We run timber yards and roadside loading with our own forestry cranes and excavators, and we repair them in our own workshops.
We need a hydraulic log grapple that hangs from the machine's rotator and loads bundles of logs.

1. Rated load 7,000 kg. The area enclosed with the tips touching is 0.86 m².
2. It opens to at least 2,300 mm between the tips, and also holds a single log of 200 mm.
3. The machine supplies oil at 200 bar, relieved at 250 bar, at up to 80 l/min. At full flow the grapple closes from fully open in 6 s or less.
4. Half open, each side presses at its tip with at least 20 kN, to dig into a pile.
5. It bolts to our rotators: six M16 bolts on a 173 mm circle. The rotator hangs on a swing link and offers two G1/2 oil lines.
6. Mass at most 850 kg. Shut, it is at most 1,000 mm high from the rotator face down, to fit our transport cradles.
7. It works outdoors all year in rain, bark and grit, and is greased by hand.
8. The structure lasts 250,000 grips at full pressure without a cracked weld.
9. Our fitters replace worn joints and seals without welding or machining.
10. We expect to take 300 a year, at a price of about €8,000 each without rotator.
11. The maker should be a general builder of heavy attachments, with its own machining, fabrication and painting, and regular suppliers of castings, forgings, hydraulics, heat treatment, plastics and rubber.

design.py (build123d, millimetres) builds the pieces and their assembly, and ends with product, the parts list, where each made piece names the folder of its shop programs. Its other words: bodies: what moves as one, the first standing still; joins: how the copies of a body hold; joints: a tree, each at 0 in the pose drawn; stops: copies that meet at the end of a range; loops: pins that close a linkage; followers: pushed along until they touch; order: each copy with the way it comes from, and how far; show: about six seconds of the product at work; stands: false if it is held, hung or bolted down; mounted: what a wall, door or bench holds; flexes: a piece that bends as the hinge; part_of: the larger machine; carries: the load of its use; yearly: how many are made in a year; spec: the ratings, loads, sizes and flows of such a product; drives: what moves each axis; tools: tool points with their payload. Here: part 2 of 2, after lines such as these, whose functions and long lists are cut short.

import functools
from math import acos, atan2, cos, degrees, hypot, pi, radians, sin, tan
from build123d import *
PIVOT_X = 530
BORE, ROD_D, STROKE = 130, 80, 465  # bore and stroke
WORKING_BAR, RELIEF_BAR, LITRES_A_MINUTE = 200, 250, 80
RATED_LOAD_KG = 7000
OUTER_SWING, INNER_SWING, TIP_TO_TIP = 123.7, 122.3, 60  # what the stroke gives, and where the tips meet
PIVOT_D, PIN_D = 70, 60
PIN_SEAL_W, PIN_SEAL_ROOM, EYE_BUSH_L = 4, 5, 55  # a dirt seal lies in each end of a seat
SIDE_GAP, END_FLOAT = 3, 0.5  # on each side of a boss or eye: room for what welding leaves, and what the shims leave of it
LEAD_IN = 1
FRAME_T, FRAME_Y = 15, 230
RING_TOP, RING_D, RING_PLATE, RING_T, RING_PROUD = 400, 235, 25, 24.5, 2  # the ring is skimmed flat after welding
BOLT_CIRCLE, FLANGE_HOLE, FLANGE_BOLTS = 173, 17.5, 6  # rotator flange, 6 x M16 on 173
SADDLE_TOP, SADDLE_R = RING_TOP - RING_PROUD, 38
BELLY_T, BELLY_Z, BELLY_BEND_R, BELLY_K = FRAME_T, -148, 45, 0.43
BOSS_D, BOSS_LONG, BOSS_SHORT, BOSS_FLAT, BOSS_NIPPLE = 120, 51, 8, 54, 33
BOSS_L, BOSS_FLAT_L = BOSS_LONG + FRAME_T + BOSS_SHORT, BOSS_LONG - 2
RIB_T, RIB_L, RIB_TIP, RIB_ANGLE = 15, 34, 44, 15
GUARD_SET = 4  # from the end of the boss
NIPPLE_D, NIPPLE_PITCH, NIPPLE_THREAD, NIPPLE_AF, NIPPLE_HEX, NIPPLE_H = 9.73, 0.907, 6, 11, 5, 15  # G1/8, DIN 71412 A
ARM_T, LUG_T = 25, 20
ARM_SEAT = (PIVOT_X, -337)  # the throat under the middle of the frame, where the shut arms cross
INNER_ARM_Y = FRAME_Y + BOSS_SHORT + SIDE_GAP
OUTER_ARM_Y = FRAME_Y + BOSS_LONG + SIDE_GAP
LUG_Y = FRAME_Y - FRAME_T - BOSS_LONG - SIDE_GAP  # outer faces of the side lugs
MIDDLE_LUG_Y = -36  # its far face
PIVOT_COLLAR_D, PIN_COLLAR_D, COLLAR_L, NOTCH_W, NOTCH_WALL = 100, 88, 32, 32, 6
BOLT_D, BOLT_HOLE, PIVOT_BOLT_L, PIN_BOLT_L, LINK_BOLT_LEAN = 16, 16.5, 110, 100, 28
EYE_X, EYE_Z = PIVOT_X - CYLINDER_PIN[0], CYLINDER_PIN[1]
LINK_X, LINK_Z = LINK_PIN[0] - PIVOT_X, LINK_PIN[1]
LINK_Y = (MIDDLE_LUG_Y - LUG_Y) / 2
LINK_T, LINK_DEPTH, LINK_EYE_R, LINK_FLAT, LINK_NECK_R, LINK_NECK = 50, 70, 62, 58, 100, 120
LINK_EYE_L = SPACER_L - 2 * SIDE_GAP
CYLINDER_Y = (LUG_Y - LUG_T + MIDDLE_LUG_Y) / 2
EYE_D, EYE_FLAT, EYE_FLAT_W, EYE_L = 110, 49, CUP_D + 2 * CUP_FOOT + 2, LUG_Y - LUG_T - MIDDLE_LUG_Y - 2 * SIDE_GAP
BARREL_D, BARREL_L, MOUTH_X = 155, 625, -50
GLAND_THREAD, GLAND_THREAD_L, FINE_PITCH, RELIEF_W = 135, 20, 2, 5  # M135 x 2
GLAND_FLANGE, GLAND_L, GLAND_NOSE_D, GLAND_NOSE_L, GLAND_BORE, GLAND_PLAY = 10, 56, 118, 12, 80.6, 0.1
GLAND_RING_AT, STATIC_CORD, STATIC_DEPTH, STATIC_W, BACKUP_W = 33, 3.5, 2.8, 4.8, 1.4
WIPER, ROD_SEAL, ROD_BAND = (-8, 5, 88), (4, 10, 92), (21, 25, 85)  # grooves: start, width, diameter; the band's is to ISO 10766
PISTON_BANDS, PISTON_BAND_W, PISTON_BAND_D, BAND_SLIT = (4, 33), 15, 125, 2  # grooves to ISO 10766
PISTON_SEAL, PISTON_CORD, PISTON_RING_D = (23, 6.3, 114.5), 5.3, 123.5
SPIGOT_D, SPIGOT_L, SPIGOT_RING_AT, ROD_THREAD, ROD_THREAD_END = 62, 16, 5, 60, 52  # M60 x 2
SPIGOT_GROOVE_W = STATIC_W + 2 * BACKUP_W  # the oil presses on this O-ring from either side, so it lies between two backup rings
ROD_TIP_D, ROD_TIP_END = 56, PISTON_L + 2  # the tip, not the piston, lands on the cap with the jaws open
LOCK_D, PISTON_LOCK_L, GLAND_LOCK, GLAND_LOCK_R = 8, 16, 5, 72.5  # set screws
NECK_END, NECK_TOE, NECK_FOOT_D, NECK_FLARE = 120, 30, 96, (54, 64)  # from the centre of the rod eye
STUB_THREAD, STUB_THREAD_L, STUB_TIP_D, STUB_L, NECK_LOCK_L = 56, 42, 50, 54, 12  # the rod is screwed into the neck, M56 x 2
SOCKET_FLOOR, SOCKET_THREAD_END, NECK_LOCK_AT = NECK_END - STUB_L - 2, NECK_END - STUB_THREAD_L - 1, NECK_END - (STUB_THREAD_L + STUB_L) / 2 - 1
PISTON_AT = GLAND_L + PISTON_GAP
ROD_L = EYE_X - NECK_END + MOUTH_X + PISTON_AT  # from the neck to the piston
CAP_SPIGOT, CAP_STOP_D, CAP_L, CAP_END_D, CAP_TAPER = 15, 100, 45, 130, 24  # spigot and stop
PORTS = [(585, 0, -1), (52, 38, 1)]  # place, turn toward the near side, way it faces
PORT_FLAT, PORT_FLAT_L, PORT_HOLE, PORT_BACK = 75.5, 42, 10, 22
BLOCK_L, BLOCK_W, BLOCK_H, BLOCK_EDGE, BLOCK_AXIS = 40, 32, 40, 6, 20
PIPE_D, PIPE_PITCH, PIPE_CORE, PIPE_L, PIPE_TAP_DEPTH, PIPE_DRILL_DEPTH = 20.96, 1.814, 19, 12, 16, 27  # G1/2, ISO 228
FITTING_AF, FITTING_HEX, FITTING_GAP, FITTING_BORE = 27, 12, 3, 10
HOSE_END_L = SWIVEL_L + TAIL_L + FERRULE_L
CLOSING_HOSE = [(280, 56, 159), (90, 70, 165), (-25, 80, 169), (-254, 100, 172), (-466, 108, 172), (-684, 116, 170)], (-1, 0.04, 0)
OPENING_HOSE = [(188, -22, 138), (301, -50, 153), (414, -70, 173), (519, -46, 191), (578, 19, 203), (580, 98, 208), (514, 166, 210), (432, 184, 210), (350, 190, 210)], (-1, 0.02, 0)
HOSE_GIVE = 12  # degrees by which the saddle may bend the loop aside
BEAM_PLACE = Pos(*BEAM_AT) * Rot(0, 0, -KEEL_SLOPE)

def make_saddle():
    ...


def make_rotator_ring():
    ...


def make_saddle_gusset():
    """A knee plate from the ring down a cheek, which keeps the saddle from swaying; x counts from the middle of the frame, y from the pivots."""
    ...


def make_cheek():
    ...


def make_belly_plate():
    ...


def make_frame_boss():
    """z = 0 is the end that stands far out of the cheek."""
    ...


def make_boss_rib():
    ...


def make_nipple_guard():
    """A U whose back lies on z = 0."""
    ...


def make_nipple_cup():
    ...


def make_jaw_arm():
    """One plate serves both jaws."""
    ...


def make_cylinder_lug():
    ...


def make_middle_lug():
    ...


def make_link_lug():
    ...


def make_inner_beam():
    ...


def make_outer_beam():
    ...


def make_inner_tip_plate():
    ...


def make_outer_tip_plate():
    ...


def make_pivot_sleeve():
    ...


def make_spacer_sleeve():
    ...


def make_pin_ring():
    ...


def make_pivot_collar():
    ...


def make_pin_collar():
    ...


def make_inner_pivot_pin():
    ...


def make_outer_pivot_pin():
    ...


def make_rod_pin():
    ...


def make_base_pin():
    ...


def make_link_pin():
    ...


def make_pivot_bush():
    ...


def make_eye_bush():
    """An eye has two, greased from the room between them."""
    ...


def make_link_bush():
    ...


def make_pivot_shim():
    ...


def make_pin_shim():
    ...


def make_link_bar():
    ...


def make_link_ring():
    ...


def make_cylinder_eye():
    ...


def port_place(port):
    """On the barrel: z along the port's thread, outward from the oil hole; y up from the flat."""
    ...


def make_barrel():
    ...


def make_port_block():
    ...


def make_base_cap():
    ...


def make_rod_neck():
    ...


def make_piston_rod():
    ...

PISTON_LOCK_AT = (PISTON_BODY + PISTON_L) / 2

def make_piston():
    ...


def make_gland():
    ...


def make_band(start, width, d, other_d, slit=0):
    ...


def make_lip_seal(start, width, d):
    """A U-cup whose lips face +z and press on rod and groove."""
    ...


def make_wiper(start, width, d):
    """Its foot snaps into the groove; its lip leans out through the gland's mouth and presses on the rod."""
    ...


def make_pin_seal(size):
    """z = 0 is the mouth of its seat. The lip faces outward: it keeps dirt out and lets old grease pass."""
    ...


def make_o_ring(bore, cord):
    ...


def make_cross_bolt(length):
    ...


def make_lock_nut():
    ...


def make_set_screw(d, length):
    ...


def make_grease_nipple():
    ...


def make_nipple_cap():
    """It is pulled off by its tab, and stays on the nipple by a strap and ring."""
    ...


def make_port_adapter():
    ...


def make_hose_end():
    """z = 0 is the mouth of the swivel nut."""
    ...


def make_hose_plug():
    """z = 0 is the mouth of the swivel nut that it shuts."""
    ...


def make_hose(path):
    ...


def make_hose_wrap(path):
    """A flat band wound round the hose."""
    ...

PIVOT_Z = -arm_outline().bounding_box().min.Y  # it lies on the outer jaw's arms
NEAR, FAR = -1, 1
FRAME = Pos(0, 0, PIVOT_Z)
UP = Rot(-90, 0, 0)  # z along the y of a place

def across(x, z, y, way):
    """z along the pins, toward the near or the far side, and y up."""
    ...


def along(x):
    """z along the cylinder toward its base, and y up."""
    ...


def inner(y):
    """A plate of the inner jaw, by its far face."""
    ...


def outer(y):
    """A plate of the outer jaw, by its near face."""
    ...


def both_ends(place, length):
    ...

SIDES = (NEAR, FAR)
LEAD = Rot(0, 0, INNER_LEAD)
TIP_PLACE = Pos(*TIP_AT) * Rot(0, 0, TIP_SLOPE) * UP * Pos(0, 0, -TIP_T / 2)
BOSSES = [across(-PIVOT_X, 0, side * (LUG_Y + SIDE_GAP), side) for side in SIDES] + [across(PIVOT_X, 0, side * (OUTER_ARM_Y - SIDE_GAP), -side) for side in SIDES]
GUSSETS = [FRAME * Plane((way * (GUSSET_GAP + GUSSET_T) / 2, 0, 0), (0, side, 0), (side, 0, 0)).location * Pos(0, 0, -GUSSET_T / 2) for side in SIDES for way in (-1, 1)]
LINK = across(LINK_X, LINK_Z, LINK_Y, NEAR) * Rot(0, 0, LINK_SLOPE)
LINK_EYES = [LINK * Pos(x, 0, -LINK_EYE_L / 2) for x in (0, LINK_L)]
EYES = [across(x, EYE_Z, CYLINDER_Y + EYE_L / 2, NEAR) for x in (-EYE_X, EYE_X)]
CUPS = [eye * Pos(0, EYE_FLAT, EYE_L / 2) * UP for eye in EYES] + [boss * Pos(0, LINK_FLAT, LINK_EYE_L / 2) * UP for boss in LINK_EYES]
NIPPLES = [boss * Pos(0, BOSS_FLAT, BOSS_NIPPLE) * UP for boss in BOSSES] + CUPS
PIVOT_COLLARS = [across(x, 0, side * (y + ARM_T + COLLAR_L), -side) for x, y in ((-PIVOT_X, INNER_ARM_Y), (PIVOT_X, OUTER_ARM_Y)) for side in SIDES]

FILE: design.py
PIN_COLLARS = [across(-EYE_X, EYE_Z, MIDDLE_LUG_Y - LUG_T - COLLAR_L, FAR), across(EYE_X, EYE_Z, -LUG_Y - COLLAR_L, FAR),
               across(LINK_X, LINK_Z, MIDDLE_LUG_Y + COLLAR_L, NEAR) * Rot(0, 0, LINK_BOLT_LEAN)]
CROSS_BOLTS = [(collar * Pos(0, 0, COLLAR_L / 2) * UP, bore / 2 + NOTCH_WALL) for collars, bore in ((PIVOT_COLLARS, PIVOT_D), (PIN_COLLARS, PIN_D)) for collar in collars]
BOSS_MOUTHS = [end for place in BOSSES for end in both_ends(place, BOSS_L)]
LINK_MOUTHS = [end for place in LINK_EYES for end in both_ends(place, LINK_EYE_L)]
EYE_MOUTHS = [end for place in EYES for end in both_ends(place, EYE_L)]
SEATED, SHIMMED = Pos(0, 0, PIN_SEAL_ROOM), Pos(0, 0, -SIDE_GAP)
BARREL, PISTON = along(MOUTH_X), along(MOUTH_X + PISTON_AT)
BLOCKS = [BARREL * port_place(port) for port in PORTS]
ADAPTERS = [block * Pos(0, BLOCK_AXIS, PORT_BACK) for block in BLOCKS]
FIXED_ENDS = [adapter * Pos(0, 0, FITTING_HEX + FITTING_GAP) for adapter in ADAPTERS]
FREE_ENDS = [FRAME * Plane(points[-1], z_dir=-Vector(way)).location * Pos(0, 0, -HOSE_END_L) for points, way in (CLOSING_HOSE, OPENING_HOSE)]


def hose_path(end, hose):
    """From the ferrule at the port to the one at the free end; heights count from the pivots."""
    start, (points, way) = Plane(FRAME.inverse() * end * Pos(0, 0, HOSE_END_L)), hose
    return Spline(start.origin, *points, tangents=(start.z_dir, Vector(way).normalized()))


HOSES = [hose_path(end, hose) for end, hose in zip(FIXED_ENDS, (CLOSING_HOSE, OPENING_HOSE))]

if __name__ == "__main__":
    cheek, gusset, boss, rib, guard, cup = make_cheek(), make_saddle_gusset(), make_frame_boss(), make_boss_rib(), make_nipple_guard(), make_nipple_cup()
    arm, lug, sleeve, pin_ring = make_jaw_arm(), make_cylinder_lug(), make_pivot_sleeve(), make_pin_ring()
    pivot_collar, pin_collar, inner_pin, outer_pin = make_pivot_collar(), make_pin_collar(), make_inner_pivot_pin(), make_outer_pivot_pin()
    pivot_bush, eye_bush, link_bush, link_ring = make_pivot_bush(), make_eye_bush(), make_link_bush(), make_link_ring()
    pivot_shim, pin_shim, pivot_seal, pin_seal = make_pivot_shim(), make_pin_shim(), make_pin_seal(PIVOT_D), make_pin_seal(PIN_D)
    eye, block, piston_band = make_cylinder_eye(), make_port_block(), make_band(0, PISTON_BAND_W, PISTON_BAND_D, BORE - GLAND_PLAY / 2, BAND_SLIT)
    rod_backup = make_band(0, BACKUP_W, SPIGOT_D - 2 * STATIC_DEPTH, SPIGOT_D, BAND_SLIT / 4)
    pivot_bolt, pin_bolt, nut = make_cross_bolt(PIVOT_BOLT_L), make_cross_bolt(PIN_BOLT_L), make_lock_nut()
    nipple, nipple_cap, adapter, hose_end, plug = make_grease_nipple(), make_nipple_cap(), make_port_adapter(), make_hose_end(), make_hose_plug()
    assembly = Compound(children=[
        FRAME * Pos(0, 0, SADDLE_TOP) * make_saddle(),  # Saddle-1
        FRAME * Pos(0, 0, RING_TOP - RING_T) * make_rotator_ring(),  # Rotator ring-1
        *[place * gusset for place in GUSSETS],  # Saddle gusset
        *[across(0, 0, side * FRAME_Y, -side) * cheek for side in SIDES],  # Cheek
        FRAME * Pos(0, 0, BELLY_Z) * make_belly_plate(),  # Belly plate-1
        *[place * boss for place in BOSSES],  # Frame boss
        *[across(PIVOT_X, 0, side * FRAME_Y, side) * Rot(0, 0, 90 - side * (90 + RIB_ANGLE)) * Pos(BOSS_D / 2, RIB_T / 2) * Rot(90, 0, 0) * rib for side in SIDES],  # Boss rib
        *[place * Pos(0, BOSS_FLAT, GUARD_SET) * guard for place in BOSSES],  # Nipple guard
        *[place * SEATED * pivot_bush for place in BOSSES],  # Pivot bush
        *[mouth * pivot_seal for mouth in BOSS_MOUTHS],  # Pivot seal
        *[mouth * SHIMMED * pivot_shim for mouth in BOSS_MOUTHS],  # Pivot shim
        *[place * LEAD * arm for place in (inner(-INNER_ARM_Y), inner(INNER_ARM_Y + ARM_T))],  # Jaw arm
        *[place * arm for place in (outer(-OUTER_ARM_Y - ARM_T), outer(OUTER_ARM_Y))],  # Jaw arm
        inner(0) * BEAM_PLACE * make_inner_beam(),  # Inner beam-1
        outer(0) * BEAM_PLACE * make_outer_beam(),  # Outer beam-1
        inner(0) * LEAD * TIP_PLACE * make_inner_tip_plate(),  # Inner tip plate-1
        outer(0) * TIP_PLACE * make_outer_tip_plate(),  # Outer tip plate-1
        *[place * lug for place in (inner(LUG_Y), outer(-LUG_Y), outer(MIDDLE_LUG_Y - LUG_T), outer(LUG_Y - LUG_T))],  # Cylinder lug
        inner(MIDDLE_LUG_Y) * make_middle_lug(),  # Middle lug-1
        inner(LUG_T - LUG_Y) * make_link_lug(),  # Link lug-1
        inner(MIDDLE_LUG_Y - LUG_T) * make_spacer_sleeve(),  # Spacer sleeve-1
        *[across(PIVOT_X, 0, side * LUG_Y, side) * sleeve for side in SIDES],  # Pivot sleeve
        *[place * pin_ring for place in (across(-EYE_X, EYE_Z, LUG_Y, FAR), across(EYE_X, EYE_Z, LUG_Y, FAR), across(LINK_X, LINK_Z, -LUG_Y, NEAR))],  # Pin ring
        *[place * pivot_collar for place in PIVOT_COLLARS],  # Pivot collar
        *[place * pin_collar for place in PIN_COLLARS],  # Pin collar
        *[place * inner_pin for place in PIVOT_COLLARS[:2]],  # Inner pivot pin
        *[place * outer_pin for place in PIVOT_COLLARS[2:]],  # Outer pivot pin
        PIN_COLLARS[0] * make_rod_pin(),  # Rod pin-1
        PIN_COLLARS[1] * make_base_pin(),  # Base pin-1
        PIN_COLLARS[2] * make_link_pin(),  # Link pin-1
        *[place * Pos(0, 0, seat) * pivot_bolt for place, seat in CROSS_BOLTS[:4]],  # Pivot bolt
        *[place * Pos(0, 0, seat) * pin_bolt for place, seat in CROSS_BOLTS[4:]],  # Pin bolt
        *[place * Rot(180, 0, 0) * Pos(0, 0, seat) * nut for place, seat in CROSS_BOLTS],  # Lock nut
        LINK * Pos(0, 0, -LINK_T / 2) * make_link_bar(),  # Link bar-1
        *[mouth * link_ring for mouth in LINK_MOUTHS],  # Link ring
        *[place * SEATED * link_bush for place in LINK_EYES],  # Link bush
        *[place * eye for place in EYES],  # Cylinder eye
        *[mouth * SEATED * eye_bush for mouth in EYE_MOUTHS],  # Eye bush
        *[mouth * pin_seal for mouth in EYE_MOUTHS + LINK_MOUTHS],  # Pin seal
        *[mouth * SHIMMED * pin_shim for mouth in EYE_MOUTHS + LINK_MOUTHS],  # Pin shim
        *[place * cup for place in CUPS],  # Nipple cup
        *[place * nipple for place in NIPPLES],  # Grease nipple
        *[place * nipple_cap for place in NIPPLES[:4] + CUPS[2:3]],  # Nipple cap
        BARREL * make_barrel(),  # Barrel-1
        BARREL * Pos(0, 0, BARREL_L) * make_base_cap(),  # Base cap-1
        *[place * block for place in BLOCKS],  # Port block
        BARREL * make_gland(),  # Gland-1
        BARREL * Pos(0, GLAND_LOCK_R, -GLAND_FLANGE) * Rot(180, 0, 0) * make_set_screw(GLAND_LOCK, GLAND_FLANGE),  # Gland set screw-1
        BARREL * make_wiper(*WIPER),  # Wiper-1
        BARREL * make_lip_seal(*ROD_SEAL),  # Rod seal-1
        BARREL * make_band(*ROD_BAND[:2], ROD_D + GLAND_PLAY / 2, ROD_BAND[2], BAND_SLIT),  # Rod guide band-1
        BARREL * make_band(GLAND_RING_AT, BACKUP_W, BORE - 2 * STATIC_DEPTH, BORE, BAND_SLIT / 4),  # Backup ring-1
        BARREL * Pos(0, 0, GLAND_RING_AT + BACKUP_W + STATIC_W / 2) * make_o_ring(round(BORE - 2 * STATIC_DEPTH), STATIC_CORD),  # Gland O-ring-1
        along(-EYE_X) * make_rod_neck(),  # Rod neck-1
        along(-EYE_X) * Pos(0, -STUB_TIP_D / 2 - NECK_LOCK_L, NECK_LOCK_AT) * Rot(90, 0, 0) * make_set_screw(LOCK_D, NECK_LOCK_L),  # Neck set screw-1
        PISTON * make_piston_rod(),  # Piston rod-1
        PISTON * make_piston(),  # Piston-1
        PISTON * UP * Pos(0, -PISTON_LOCK_AT, ROD_TIP_D / 2 + PISTON_LOCK_L) * make_set_screw(LOCK_D, PISTON_LOCK_L),  # Piston set screw-1
        *[PISTON * Pos(0, 0, at) * piston_band for at in PISTON_BANDS],  # Piston guide band
        PISTON * make_band(*PISTON_SEAL[:2], PISTON_RING_D, BORE + 1),  # Piston seal-1
        PISTON * Pos(0, 0, PISTON_SEAL[0] + PISTON_SEAL[1] / 2) * make_o_ring(int(PISTON_SEAL[2]), PISTON_CORD),  # Piston O-ring-1
        PISTON * Pos(0, 0, SPIGOT_RING_AT + SPIGOT_GROOVE_W / 2) * make_o_ring(round(SPIGOT_D - 2 * STATIC_DEPTH), STATIC_CORD),  # Rod O-ring-1
        *[PISTON * Pos(0, 0, SPIGOT_RING_AT + at) * rod_backup for at in (0, BACKUP_W + STATIC_W)],  # Rod backup ring
        *[place * adapter for place in ADAPTERS],  # Port adapter
        *[place * hose_end for place in FIXED_ENDS + FREE_ENDS],  # Hose end
        *[place * plug for place in FREE_ENDS],  # Hose plug
        FRAME * make_hose(HOSES[0]),  # Closing hose-1
        FRAME * make_hose(HOSES[1]),  # Opening hose-1
        FRAME * make_hose_wrap(HOSES[0]),  # Closing hose wrap-1
        FRAME * make_hose_wrap(HOSES[1]),  # Opening hose wrap-1
    ])

# ---- Product
YELLOW, DARK, PALE = "#fbbd08 paint", "#34393b paint", "#d0d0c2 paint"
S355, PIN_STEEL = "structural steel S355", "alloy steel 42CrMo4"
PUSH = [bar / 10 * pi * BORE**2 / 4 for bar in (WORKING_BAR, RELIEF_BAR)]
ROD_SPEED = LITRES_A_MINUTE * 1e6 / 60 / (pi * BORE**2 / 4)


def made(material, finish, *names):
    return {name: {"folder": name.lower().replace(" ", "_"), "material": material, "finish": finish} for name in names}


def thread(male, d, pitch, start, end):
    return {"male": male, "d": d, "pitch": pitch, "from": [0, 0, start], "to": [0, 0, end]}


def copies(name, *numbers):
    return [f"{name}-{n}" for n in numbers or (1,)]


def one_each(*names):
    return [f"{name}-1" for name in names]


def welds(piece, *others):
    return [[piece, other, "weld"] for other in others]


def put(names, way=None, travel=60, **more):
    return {"put": names, **({"from": list(way), "travel": travel} if way else {}), **more}


def point(x, y, z):
    return [x, y, z + PIVOT_Z]


def outward(place):
    return tuple(Plane(place).z_dir)


pieces = {
    **made(S355, YELLOW, "Saddle", "Cheek", "Belly plate", "Frame boss", "Boss rib", "Saddle gusset"),
    **made("mild steel S235", YELLOW, "Nipple guard"),
    **made(S355, PALE, "Rotator ring"),
    **made(S355, DARK, "Inner beam", "Outer beam", "Spacer sleeve", "Pivot sleeve", "Pin ring", "Pivot collar", "Pin collar",
           "Link bar", "Link ring", "Cylinder eye", "Nipple cup", "Barrel", "Base cap", "Port block", "Rod neck"),
    # A log wedged against one jaw at relief pressure puts 410 kN into the link: 215 MPa in its waist, 490 in the arms and 320 across a lug's eye.
    **made("wear steel 450 HB", DARK, "Jaw arm", "Cylinder lug", "Middle lug", "Link lug", "Inner tip plate", "Outer tip plate"),
    **made(PIN_STEEL, "blackened steel", "Inner pivot pin", "Outer pivot pin", "Rod pin", "Base pin", "Link pin"),
    # The same log presses on the link and pivot bushes with 100 MPa, an even grip with 45; hardened and greased, they bear 150 in motion.
    **made("case-hardening steel 16MnCr5", "blackened steel", "Pivot bush", "Eye bush", "Link bush"),
    **made("spring steel", "blackened steel", "Pivot shim", "Pin shim"),
    **made("hardened shaft steel", "chrome", "Piston rod"),
    **made("steel C45", "steel", "Piston"),
    **made("steel C45", "blackened steel", "Gland"),
    "Pivot bolt": {"bought": f"ISO4762 M{BOLT_D}x{PIVOT_BOLT_L}", "finish": "zinc steel"},
    "Pin bolt": {"bought": f"ISO4762 M{BOLT_D}x{PIN_BOLT_L}", "finish": "zinc steel"},
    "Lock nut": {"bought": f"ISO7040 M{BOLT_D}", "finish": "zinc steel"},
    "Gland set screw": {"bought": f"ISO4026 M{GLAND_LOCK}x{GLAND_FLANGE}"},
    "Piston set screw": {"bought": f"ISO4026 M{LOCK_D}x{PISTON_LOCK_L}"},
    "Neck set screw": {"bought": f"ISO4026 M{LOCK_D}x{NECK_LOCK_L}"},
    "Grease nipple": {"bought": "grease nipple DIN 71412 A, 1/8 inch pipe thread", "material": "steel", "finish": "zinc steel", "grams": 7,
                      "threads": [thread(True, NIPPLE_D, NIPPLE_PITCH, 0, -NIPPLE_THREAD)]},
    "Nipple cap": {"bought": "grease nipple dust cap with pull tab and strap", "material": "TPE", "finish": "#e8402a plastic", "grams": 1},
    "Pivot seal": {"bought": "polyurethane pin dirt seal 70 x 80 x 4", "material": "TPU", "finish": "#20303c plastic", "grams": 5},
    "Pin seal": {"bought": "polyurethane pin dirt seal 60 x 70 x 4", "material": "TPU", "finish": "#20303c plastic", "grams": 4},
    "Wiper": {"bought": "polyurethane rod wiper 80 x 88 x 5/8", "material": "TPU", "finish": "#20303c plastic", "grams": 5},
    "Rod seal": {"bought": "polyurethane U-cup rod seal 80 x 92 x 9.5, 400 bar", "material": "TPU", "finish": "#2060b0 plastic", "grams": 15},
    "Rod guide band": {"bought": "split fabric-reinforced phenolic guide ring 80 x 85 x 25", "material": "phenolic laminate", "finish": "#7a5a30 plastic", "grams": 21},
    "Piston guide band": {"bought": "split fabric-reinforced phenolic guide ring 130 x 125 x 15", "material": "phenolic laminate", "finish": "#7a5a30 plastic", "grams": 20},
    "Backup ring": {"bought": "split backup ring 130 x 124.4 x 1.4", "material": "PTFE", "finish": "white plastic", "grams": 3, "flexible": True},
    "Rod backup ring": {"bought": "split backup ring 62 x 56.4 x 1.4", "material": "PTFE", "finish": "white plastic", "grams": 1.5, "flexible": True},
    "Piston seal": {"bought": "hard polyurethane piston sealing ring 130 x 123.5 x 6.3, 400 bar", "material": "TPU", "finish": "#2060b0 plastic", "grams": 10},
    "Gland O-ring": {"bought": "ORING 124x3.5", "material": "rubber NBR"},
    "Piston O-ring": {"bought": "ORING 114x5.3", "material": "rubber NBR"},
    "Rod O-ring": {"bought": "ORING 56x3.5", "material": "rubber NBR"},
    "Port adapter": {"bought": "hydraulic adapter G1/2 x G1/2 with captive seal, 400 bar", "material": "steel", "finish": "zinc steel", "grams": 100,
                     "threads": [thread(True, PIPE_D, PIPE_PITCH, 0, -PIPE_L), thread(True, PIPE_D, PIPE_PITCH, FITTING_HEX, FITTING_HEX + FITTING_GAP + PIPE_L)]},
    "Hose end": {"bought": "crimped hose end with G1/2 swivel nut, for 1/2 inch hose", "material": "steel", "finish": "zinc steel", "grams": 150,
                 "threads": [thread(False, PIPE_D, PIPE_PITCH, 0, PIPE_L)]},
    "Hose plug": {"bought": "hydraulic blanking plug G1/2", "material": "steel", "finish": "zinc steel", "grams": 95, "threads": [thread(True, PIPE_D, PIPE_PITCH, -FITTING_GAP, PIPE_L)]},
    "Closing hose": {"bought": "compact two-wire hydraulic hose 1/2 inch, 275 bar, bend radius 90, 1.18 m", "material": "rubber NBR", "finish": "black rubber", "grams": 720},
    "Opening hose": {"bought": "compact two-wire hydraulic hose 1/2 inch, 275 bar, bend radius 90, 0.93 m", "material": "rubber NBR", "finish": "black rubber", "grams": 550},
    "Closing hose wrap": {"bought": "spiral hose guard 22 x 27, 1.1 m", "material": "HDPE", "finish": "#f4c90c plastic", "grams": 200},
    "Opening hose wrap": {"bought": "spiral hose guard 22 x 27, 0.87 m", "material": "HDPE", "finish": "#f4c90c plastic", "grams": 160},
}
pieces["Barrel"]["threads"] = [thread(False, GLAND_THREAD, FINE_PITCH, 0, GLAND_THREAD_L)]
pieces["Gland"]["threads"] = [thread(True, GLAND_THREAD, FINE_PITCH, RELIEF_W, GLAND_THREAD_L)]
pieces["Piston rod"]["threads"] = [thread(True, ROD_THREAD, FINE_PITCH, SPIGOT_L + RELIEF_W, ROD_THREAD_END - 3), thread(True, STUB_THREAD, FINE_PITCH, -ROD_L - RELIEF_W, 3 - ROD_L - STUB_THREAD_L)]
pieces["Rod neck"]["threads"] = [thread(False, STUB_THREAD, FINE_PITCH, NECK_END - LEAD_IN, SOCKET_THREAD_END)]
pieces["Piston"]["threads"] = [thread(False, ROD_THREAD, FINE_PITCH, SPIGOT_L + 3 * LEAD_IN, ROD_THREAD_END - LEAD_IN)]

SHELL = ["Cheek-1", "Cheek-2"]
joins = [
    # MAG fillet and butt welds; the beads, and the edges that the welder grinds back on plates, are not drawn
    # The V between each left wing and its boss is filled through the plate up to the cheek, sealed from above, and its toes are ground smooth.
    *welds("Saddle-1", "Rotator ring-1", *SHELL), *welds("Belly plate-1", *SHELL, "Frame boss-1", "Frame boss-2"),
    *[seam for n in range(4) for seam in welds(f"Saddle gusset-{n + 1}", "Rotator ring-1", "Saddle-1", SHELL[n // 2])],
    *welds("Cheek-1", "Frame boss-1", "Frame boss-3", "Boss rib-1"), *welds("Cheek-2", "Frame boss-2", "Frame boss-4", "Boss rib-2"),
    *welds("Frame boss-3", "Boss rib-1"), *welds("Frame boss-4", "Boss rib-2"),
    *[[f"Frame boss-{n}", f"Nipple guard-{n}", "weld"] for n in (1, 2, 3, 4)],
    # The beams' bevels are filled and capped with 7 mm fillets on the arms; the lugs have 12 mm fillets on both faces, their toes ground smooth round the beams' outboard walls.
    *welds("Inner beam-1", "Jaw arm-1", "Jaw arm-2", "Cylinder lug-1", "Middle lug-1", "Link lug-1"), *welds("Inner tip plate-1", "Jaw arm-1", "Jaw arm-2"),
    *welds("Outer beam-1", "Jaw arm-3", "Jaw arm-4", *copies("Cylinder lug", 2, 3, 4)), *welds("Outer tip plate-1", "Jaw arm-3", "Jaw arm-4"),
    *[[f"Jaw arm-{n}", f"Pivot collar-{n}", "weld"] for n in (1, 2, 3, 4)],
    *welds("Middle lug-1", "Spacer sleeve-1", "Pin collar-1", "Pin collar-3"), *welds("Link lug-1", "Spacer sleeve-1", "Pin ring-3"), *welds("Cylinder lug-1", "Pin ring-1"),
    *welds("Cylinder lug-2", "Pivot sleeve-1", "Pin collar-2"), *welds("Cylinder lug-4", "Pivot sleeve-2", "Pin ring-2"),
    *welds("Link bar-1", *copies("Link ring", 1, 2, 3, 4), "Nipple cup-3", "Nipple cup-4"),
    # The cap's V is filled through the wall in three runs. Cap and neck are welded to their eyes with 12 mm fillets.
    *welds("Barrel-1", "Base cap-1", "Port block-1", "Port block-2"), *welds("Cylinder eye-2", "Base cap-1", "Nipple cup-2"),
    *welds("Cylinder eye-1", "Rod neck-1", "Nipple cup-1"),
    *[[f"Pivot bush-{n}", f"Frame boss-{n}", "press"] for n in (1, 2, 3, 4)],
    *[[f"Pivot seal-{n + 1}", f"Frame boss-{n // 2 + 1}", "press"] for n in range(8)],
    *[[f"{name}-{n + 1}", f"Cylinder eye-{n // 2 + 1}", "press"] for name in ("Eye bush", "Pin seal") for n in range(4)],
    *[[f"Link bush-{n}", seat, "press"] for n in (1, 2) for seat in ("Link bar-1", *copies("Link ring", 2 * n - 1, 2 * n))],
    *[[f"Pin seal-{n + 4}", f"Link ring-{n}", "press"] for n in (1, 2, 3, 4)],
    *[[f"{name}-1", f"Hose end-{n}", "crimp"] for name, ends in (("Closing hose", (1, 3)), ("Opening hose", (2, 4))) for n in ends],
    *[[f"Nipple cap-{cap + 1}", f"Grease nipple-{n}", "snap"] for cap, n in enumerate((1, 2, 3, 4, 7))],
]

X, Y, Z, BACK, FRONT, DOWN = (1, 0, 0), (0, 1, 0), (0, 0, 1), (-1, 0, 0), (0, -1, 0), (0, 0, -1)


def hose_steps(name, n):
    """The wrap is wound on, not threaded"""
    fixed, free = (outward(end * Rot(180, 0, 0)) for end in (FIXED_ENDS[n - 1], FREE_ENDS[n - 1]))
    return [put([f"{name}-1"]), put([f"{name} wrap-1"], along=f"{name}-1"), put([f"Hose end-{n}"], fixed, 40), put([f"Hose end-{n + 2}"], free, 40), put([f"Hose plug-{n}"], free, 30)]


# The crown is welded on the bench, each gusset through its thickness from its outer side; their legs then locate it between the cheeks.
crown_steps = [put(["Saddle-1"]), put(["Rotator ring-1"], Z), put(copies("Saddle gusset", 1, 2, 3, 4), DOWN, 220)]
# Bushes are pressed to depth with a stepped mandrel.
frame_steps = [
    put(["Cheek-1"]), put(["Frame boss-1"], Y, 100), put(["Frame boss-3"], FRONT, 100), put(["Boss rib-1"], FRONT), put(["Belly plate-1"], Y, 100),
    {"group": "far cheek", "steps": [put(["Cheek-2"]), put(["Frame boss-2"], FRONT, 100), put(["Frame boss-4"], Y, 100), put(["Boss rib-2"], Y)]}, put(["@far cheek"], Y, 100),
    put(copies("Nipple guard", 1, 2, 3, 4), Z), {"group": "crown", "steps": crown_steps}, put(["@crown"], Z, 220),
    put(copies("Pivot bush", 1, 3), FRONT, 90), put(copies("Pivot bush", 2, 4), Y, 90), put(copies("Pivot seal", 2, 3, 5, 8), FRONT, 20), put(copies("Pivot seal", 1, 4, 6, 7), Y, 20),
    put(copies("Grease nipple", 1, 2, 3, 4), Z), put(copies("Nipple cap", 1, 2, 3, 4), Z)]
# A jaw is tacked in a jig, with arms, lugs, sleeves, rings and collars threaded on bars through their holes and held apart by its spacers.
inner_steps = [
    put(["Inner beam-1"]), put(["Middle lug-1"], FRONT, 240), put(["Pin collar-1"], FRONT), put(["Pin collar-3"], Y), put(["Spacer sleeve-1"], FRONT),
    put(["Link lug-1"], FRONT, 140), put(["Cylinder lug-1"], Y, 140), put(["Pin ring-1"], Y), put(["Pin ring-3"], FRONT),
    put(["Jaw arm-1"], FRONT), put(["Inner tip plate-1"], Y), put(["Jaw arm-2"], Y), put(["Pivot collar-1"], FRONT), put(["Pivot collar-2"], Y)]
outer_steps = [
    put(["Outer beam-1"]), put(["Cylinder lug-3"], FRONT, 280), put(["Cylinder lug-2"], FRONT, 180), put(["Cylinder lug-4"], Y, 180),
    put(["Pivot sleeve-1", "Pin collar-2"], FRONT), put(["Pivot sleeve-2", "Pin ring-2"], Y),
    put(["Jaw arm-3"], FRONT), put(["Outer tip plate-1"], Y), put(["Jaw arm-4"], Y), put(["Pivot collar-3"], FRONT), put(["Pivot collar-4"], Y)]
link_steps = [
    put(["Link bar-1"]), put(copies("Link ring", 1, 3), Y), put(copies("Link ring", 2, 4), FRONT), put(copies("Nipple cup", 3, 4), outward(CUPS[2])),
    put(copies("Link bush", 1, 2), Y, 90), put(copies("Pin seal", 5, 7), Y, 20), put(copies("Pin seal", 6, 8), FRONT, 20),
    put(copies("Grease nipple", 7, 8), outward(CUPS[2])), put(["Nipple cap-5"], outward(CUPS[2]))]
barrel_steps = [
    put(["Barrel-1"]), put(["Port block-1"], Z), put(["Port block-2"], outward(BLOCKS[1] * UP)), put(["Base cap-1"], X), put(["Cylinder eye-2"], X), put(["Nipple cup-2"], Z),
    put(["Eye bush-3"], Y, 80), put(["Eye bush-4"], FRONT, 80), put(["Pin seal-3"], Y, 20), put(["Pin seal-4"], FRONT, 20), put(["Grease nipple-6"], Z)]
gland_steps = [
    put(["Gland-1"]), put(["Wiper-1"], BACK), put(["Rod seal-1"], BACK), put(["Rod guide band-1"], in_place="wound"), put(["Backup ring-1"], in_place="wound"), put(["Gland O-ring-1"], X)]
piston_steps = [put(["Piston-1"]), put(["Piston O-ring-1"], X), put(["Piston seal-1"], X), put(copies("Piston guide band", 1, 2), in_place="wound")]
# Neck and piston are tightened to 2000 Nm, the gland to 850; their set screws go in with thread locker.
rod_steps = [
    put(["Rod neck-1"]), put(["Cylinder eye-1"], BACK), put(["Nipple cup-1"], Z),
    put(["Eye bush-1"], Y, 80), put(["Eye bush-2"], FRONT, 80), put(["Pin seal-1"], Y, 20), put(["Pin seal-2"], FRONT, 20), put(["Grease nipple-5"], Z),
    put(["Piston rod-1"], X, 70), put(["Neck set screw-1"], DOWN),
    {"group": "gland", "steps": gland_steps}, put(["@gland"], X, 170), put(["Rod O-ring-1"], X, 80), put(copies("Rod backup ring", 1, 2), in_place="wound"),
    {"group": "piston", "steps": piston_steps}, put(["@piston"], X, 90), put(["Piston set screw-1"], Z)]
cylinder_steps = [
    {"group": "barrel", "steps": barrel_steps}, put(["@barrel"]), {"group": "rod", "steps": rod_steps}, put(["@rod"], BACK, 160), put(["Gland set screw-1"], BACK),
    put(["Port adapter-1"], BACK), put(["Port adapter-2"], X)]
order = [
    {"group": "outer jaw", "steps": outer_steps}, put(["@outer jaw"]),
    {"group": "inner jaw", "steps": inner_steps}, put(["@inner jaw"], turn={"at": point(-300, 0, -200), "axis": Y, "angle": 70}, path=[[0, 0, 1500]]),
    {"group": "frame", "steps": frame_steps}, put(["@frame"], Z, 400), put(copies("Pivot shim", *range(1, 9)), Z, 250),
    put(["Inner pivot pin-1", "Outer pivot pin-1"], FRONT, 220), put(["Inner pivot pin-2", "Outer pivot pin-2"], Y, 220),
    put(copies("Pivot bolt", 1, 2, 3, 4), Z, 130), put(copies("Lock nut", 1, 2, 3, 4), DOWN, 35),
    {"group": "link", "steps": link_steps}, put(["@link"], path=[[0, 0, 110], [1300, 0, 0]]), put(copies("Pin shim", 5, 6), Z, 200),
    put(["Link pin-1"], path=[[0, 180, 0], [0, 0, 450]]), put(["Pin bolt-3"], outward(CROSS_BOLTS[6][0]), 120), put(["Lock nut-7"], path=[list(Vector(outward(CROSS_BOLTS[6][0])) * -30), [55, 0, 10], [0, 0, 600]]),
    {"group": "cylinder", "steps": cylinder_steps}, put(["@cylinder"], path=[[0, 0, 40], [1600, 0, 0]]), put(copies("Pin shim", 1, 2, 3, 4, 7, 8), Z, 150),
    put(["Base pin-1"], FRONT, 400), put(["Rod pin-1"], FRONT, 290), put(copies("Pin bolt", 1, 2), Z, 120),
    put(["Lock nut-5"], path=[[0, 0, -30], [-200, 0, 0]]), put(["Lock nut-6"], path=[[0, 0, -30], [70, 0, 0], [0, 0, 300]]),
    {"group": "closing hose", "steps": hose_steps("Closing hose", 1)}, put(["@closing hose"], BACK, 1300),
    {"group": "opening hose", "steps": hose_steps("Opening hose", 2)}, put(["@opening hose"], X, 800)]


def members(steps):
    return [name for step in steps for name in (members(step["steps"]) if "group" in step else step["put"]) if name[0] != "@"]


product = {
    "name": "Hydraulic log grapple, 0.86 m2",
    "yearly": 300,
    "pieces": pieces,
    "bodies": {
        "frame": members(frame_steps),
        "outer jaw": members(outer_steps) + copies("Outer pivot pin", 1, 2) + copies("Pivot bolt", 3, 4) + ["Base pin-1", "Pin bolt-2"] + copies("Lock nut", 3, 4, 6)
                     + copies("Pivot shim", 5, 6, 7, 8) + copies("Pin shim", 3, 4, 7, 8),
        "inner jaw": members(inner_steps) + copies("Inner pivot pin", 1, 2) + copies("Pivot bolt", 1, 2) + one_each("Rod pin", "Link pin") + copies("Pin bolt", 1, 3) + copies("Lock nut", 1, 2, 5, 7)
                     + copies("Pivot shim", 1, 2, 3, 4) + copies("Pin shim", 1, 2, 5, 6),
        "link": members(link_steps),
        "barrel": members(gland_steps) + [name for name in members(cylinder_steps) if name not in members(rod_steps)] + members(hose_steps("Closing hose", 1)) + ["Hose end-2"],
        "hose loop": ["Opening hose-1", "Opening hose wrap-1", "Hose end-4", "Hose plug-2"],
        "rod": [name for name in members(rod_steps) if name not in members(gland_steps)]},
    "joins": joins,
    "joints": [
        {"name": "outer jaw", "type": "hinge", "on": "frame", "moves": "outer jaw", "at": point(PIVOT_X, 0, 0), "axis": FRONT, "range": [0, OUTER_SWING]},
        {"name": "inner jaw", "type": "hinge", "on": "frame", "moves": "inner jaw", "at": point(-PIVOT_X, 0, 0), "axis": Y, "range": [0, INNER_SWING]},
        {"name": "link", "type": "hinge", "on": "outer jaw", "moves": "link", "at": point(EYE_X, LINK_Y, EYE_Z), "axis": Y},
        {"name": "base eye", "type": "hinge", "on": "outer jaw", "moves": "barrel", "at": point(EYE_X, CYLINDER_Y, EYE_Z), "axis": Y},
        {"name": "cylinder", "type": "slide", "on": "barrel", "moves": "rod", "at": point(MOUTH_X, CYLINDER_Y, EYE_Z), "axis": X, "range": [0, STROKE]},
        {"name": "hose loop", "type": "hinge", "on": "barrel", "moves": "hose loop", "at": point(*HOSES[1] @ 0), "axis": Z, "range": [-HOSE_GIVE, 2], "flexes": "Opening hose-1"}],
    "followers": [{"joint": "hose loop", "between": ["Hose plug-2", "Saddle-1"], "toward": 1}],

    "loops": [{"between": ["link", "inner jaw"], "at": point(LINK_X, LINK_Y, LINK_Z), "axis": Y},
              {"between": ["rod", "inner jaw"], "at": point(-EYE_X, CYLINDER_Y, EYE_Z), "axis": Y}],
    # Shut, both beams land on the cheeks and the piston stays clear of the gland; open, the rod's own tip lands on the cap.
    "stops": [{"joint": "cylinder", "at": 0, "between": ["Outer beam-1", "Cheek-1"]}, {"joint": "cylinder", "at": STROKE, "between": ["Piston rod-1", "Base cap-1"]}],
    # Force and speed are those of closing; opening, the cylinder pulls with 165 kN at 162 mm/s.
    "drives": [{"joint": "cylinder", "by": ["Barrel-1", "Piston rod-1"], "rated": round(PUSH[0], -3), "peak": round(PUSH[1], -3), "speed": round(ROD_SPEED)}],
    # The rated load is a bundle that fills the jaws: with its spreading thrust it asks 140 to 200 kN, and 260 while it is hoisted.
    # The tool points are its worst seat, the middle of the shut arms, where the levers are shortest; there it asks 318 kN, which the trapped oil holds below relief.
    "tools": [{"on": arm, "at": list((jaw * Pos(*ARM_SEAT)).position), "payload_kg": RATED_LOAD_KG / 2} for arm, jaw in (("Jaw arm-1", inner(0) * LEAD), ("Jaw arm-3", outer(0)))],
    # Supply: oil from the carrier through the rotator, 200 bar, relieved at 250 bar, 80 l/min; its valve and lockout lever stop the jaws. There are no electrics.
    # Trapped oil holds the grip. The closing hose feeds the base of the cylinder, the opening hose its rod side; both are plugged until a rotator is fitted.
    "order": order,
    "show": [{"move": {"cylinder": STROKE}, "seconds": 2.5}, {"move": {"cylinder": STROKE / 2}, "seconds": 2}, {"move": {"cylinder": 0}, "seconds": 2}],
    "stands": False, "mounted": ["Rotator ring-1"], "part_of": "forestry crane or excavator with a rotator",
    "carries": [{"on": copies("Jaw arm", 1, 2, 3, 4), "newtons": RATED_LOAD_KG * 9.81}],
    "spec": {
        "grams": 750000,
        "mates": [["Rotator ring-1", f"PCD {BOLT_CIRCLE}"], ["Port block-1", "G1/2"], ["Port block-2", "G1/2"]],
        # Each jaw gets 35 kNm, 27 kN at its tip, at mid stroke, and 16 kNm when shut.
        "work": [{"drive": "cylinder", "by": "fluid", "out": "outer jaw", "travel": 120, "newtons": 15e6, "rated": round(PUSH[0], -3)}],
        # The rated load on the tips, in the direction that it has on each jaw when they stand tip to tip.
        "loads": [{"in": "Barrel-1", "bar": RELIEF_BAR},
                  *[{"on": f"{name} tip plate-1", "newtons": RATED_LOAD_KG / 2 * 9.81, "way": [way * sin(radians(TIP_TO_TIP)), 0, -cos(radians(TIP_TO_TIP))]} for name, way in (("Inner", 1), ("Outer", -1))]],
        "flows": [{"of": "oil", "bar": WORKING_BAR, "in": list((end * Pos(0, 0, PIPE_L + 5)).position), "out": list((BARREL * Pos(0, (BORE + CAP_STOP_D) / 4, 0) * Pos(0, 0, port[0])).position), "bore": 8}
                  for end, port in zip(FREE_ENDS, PORTS)]},
}
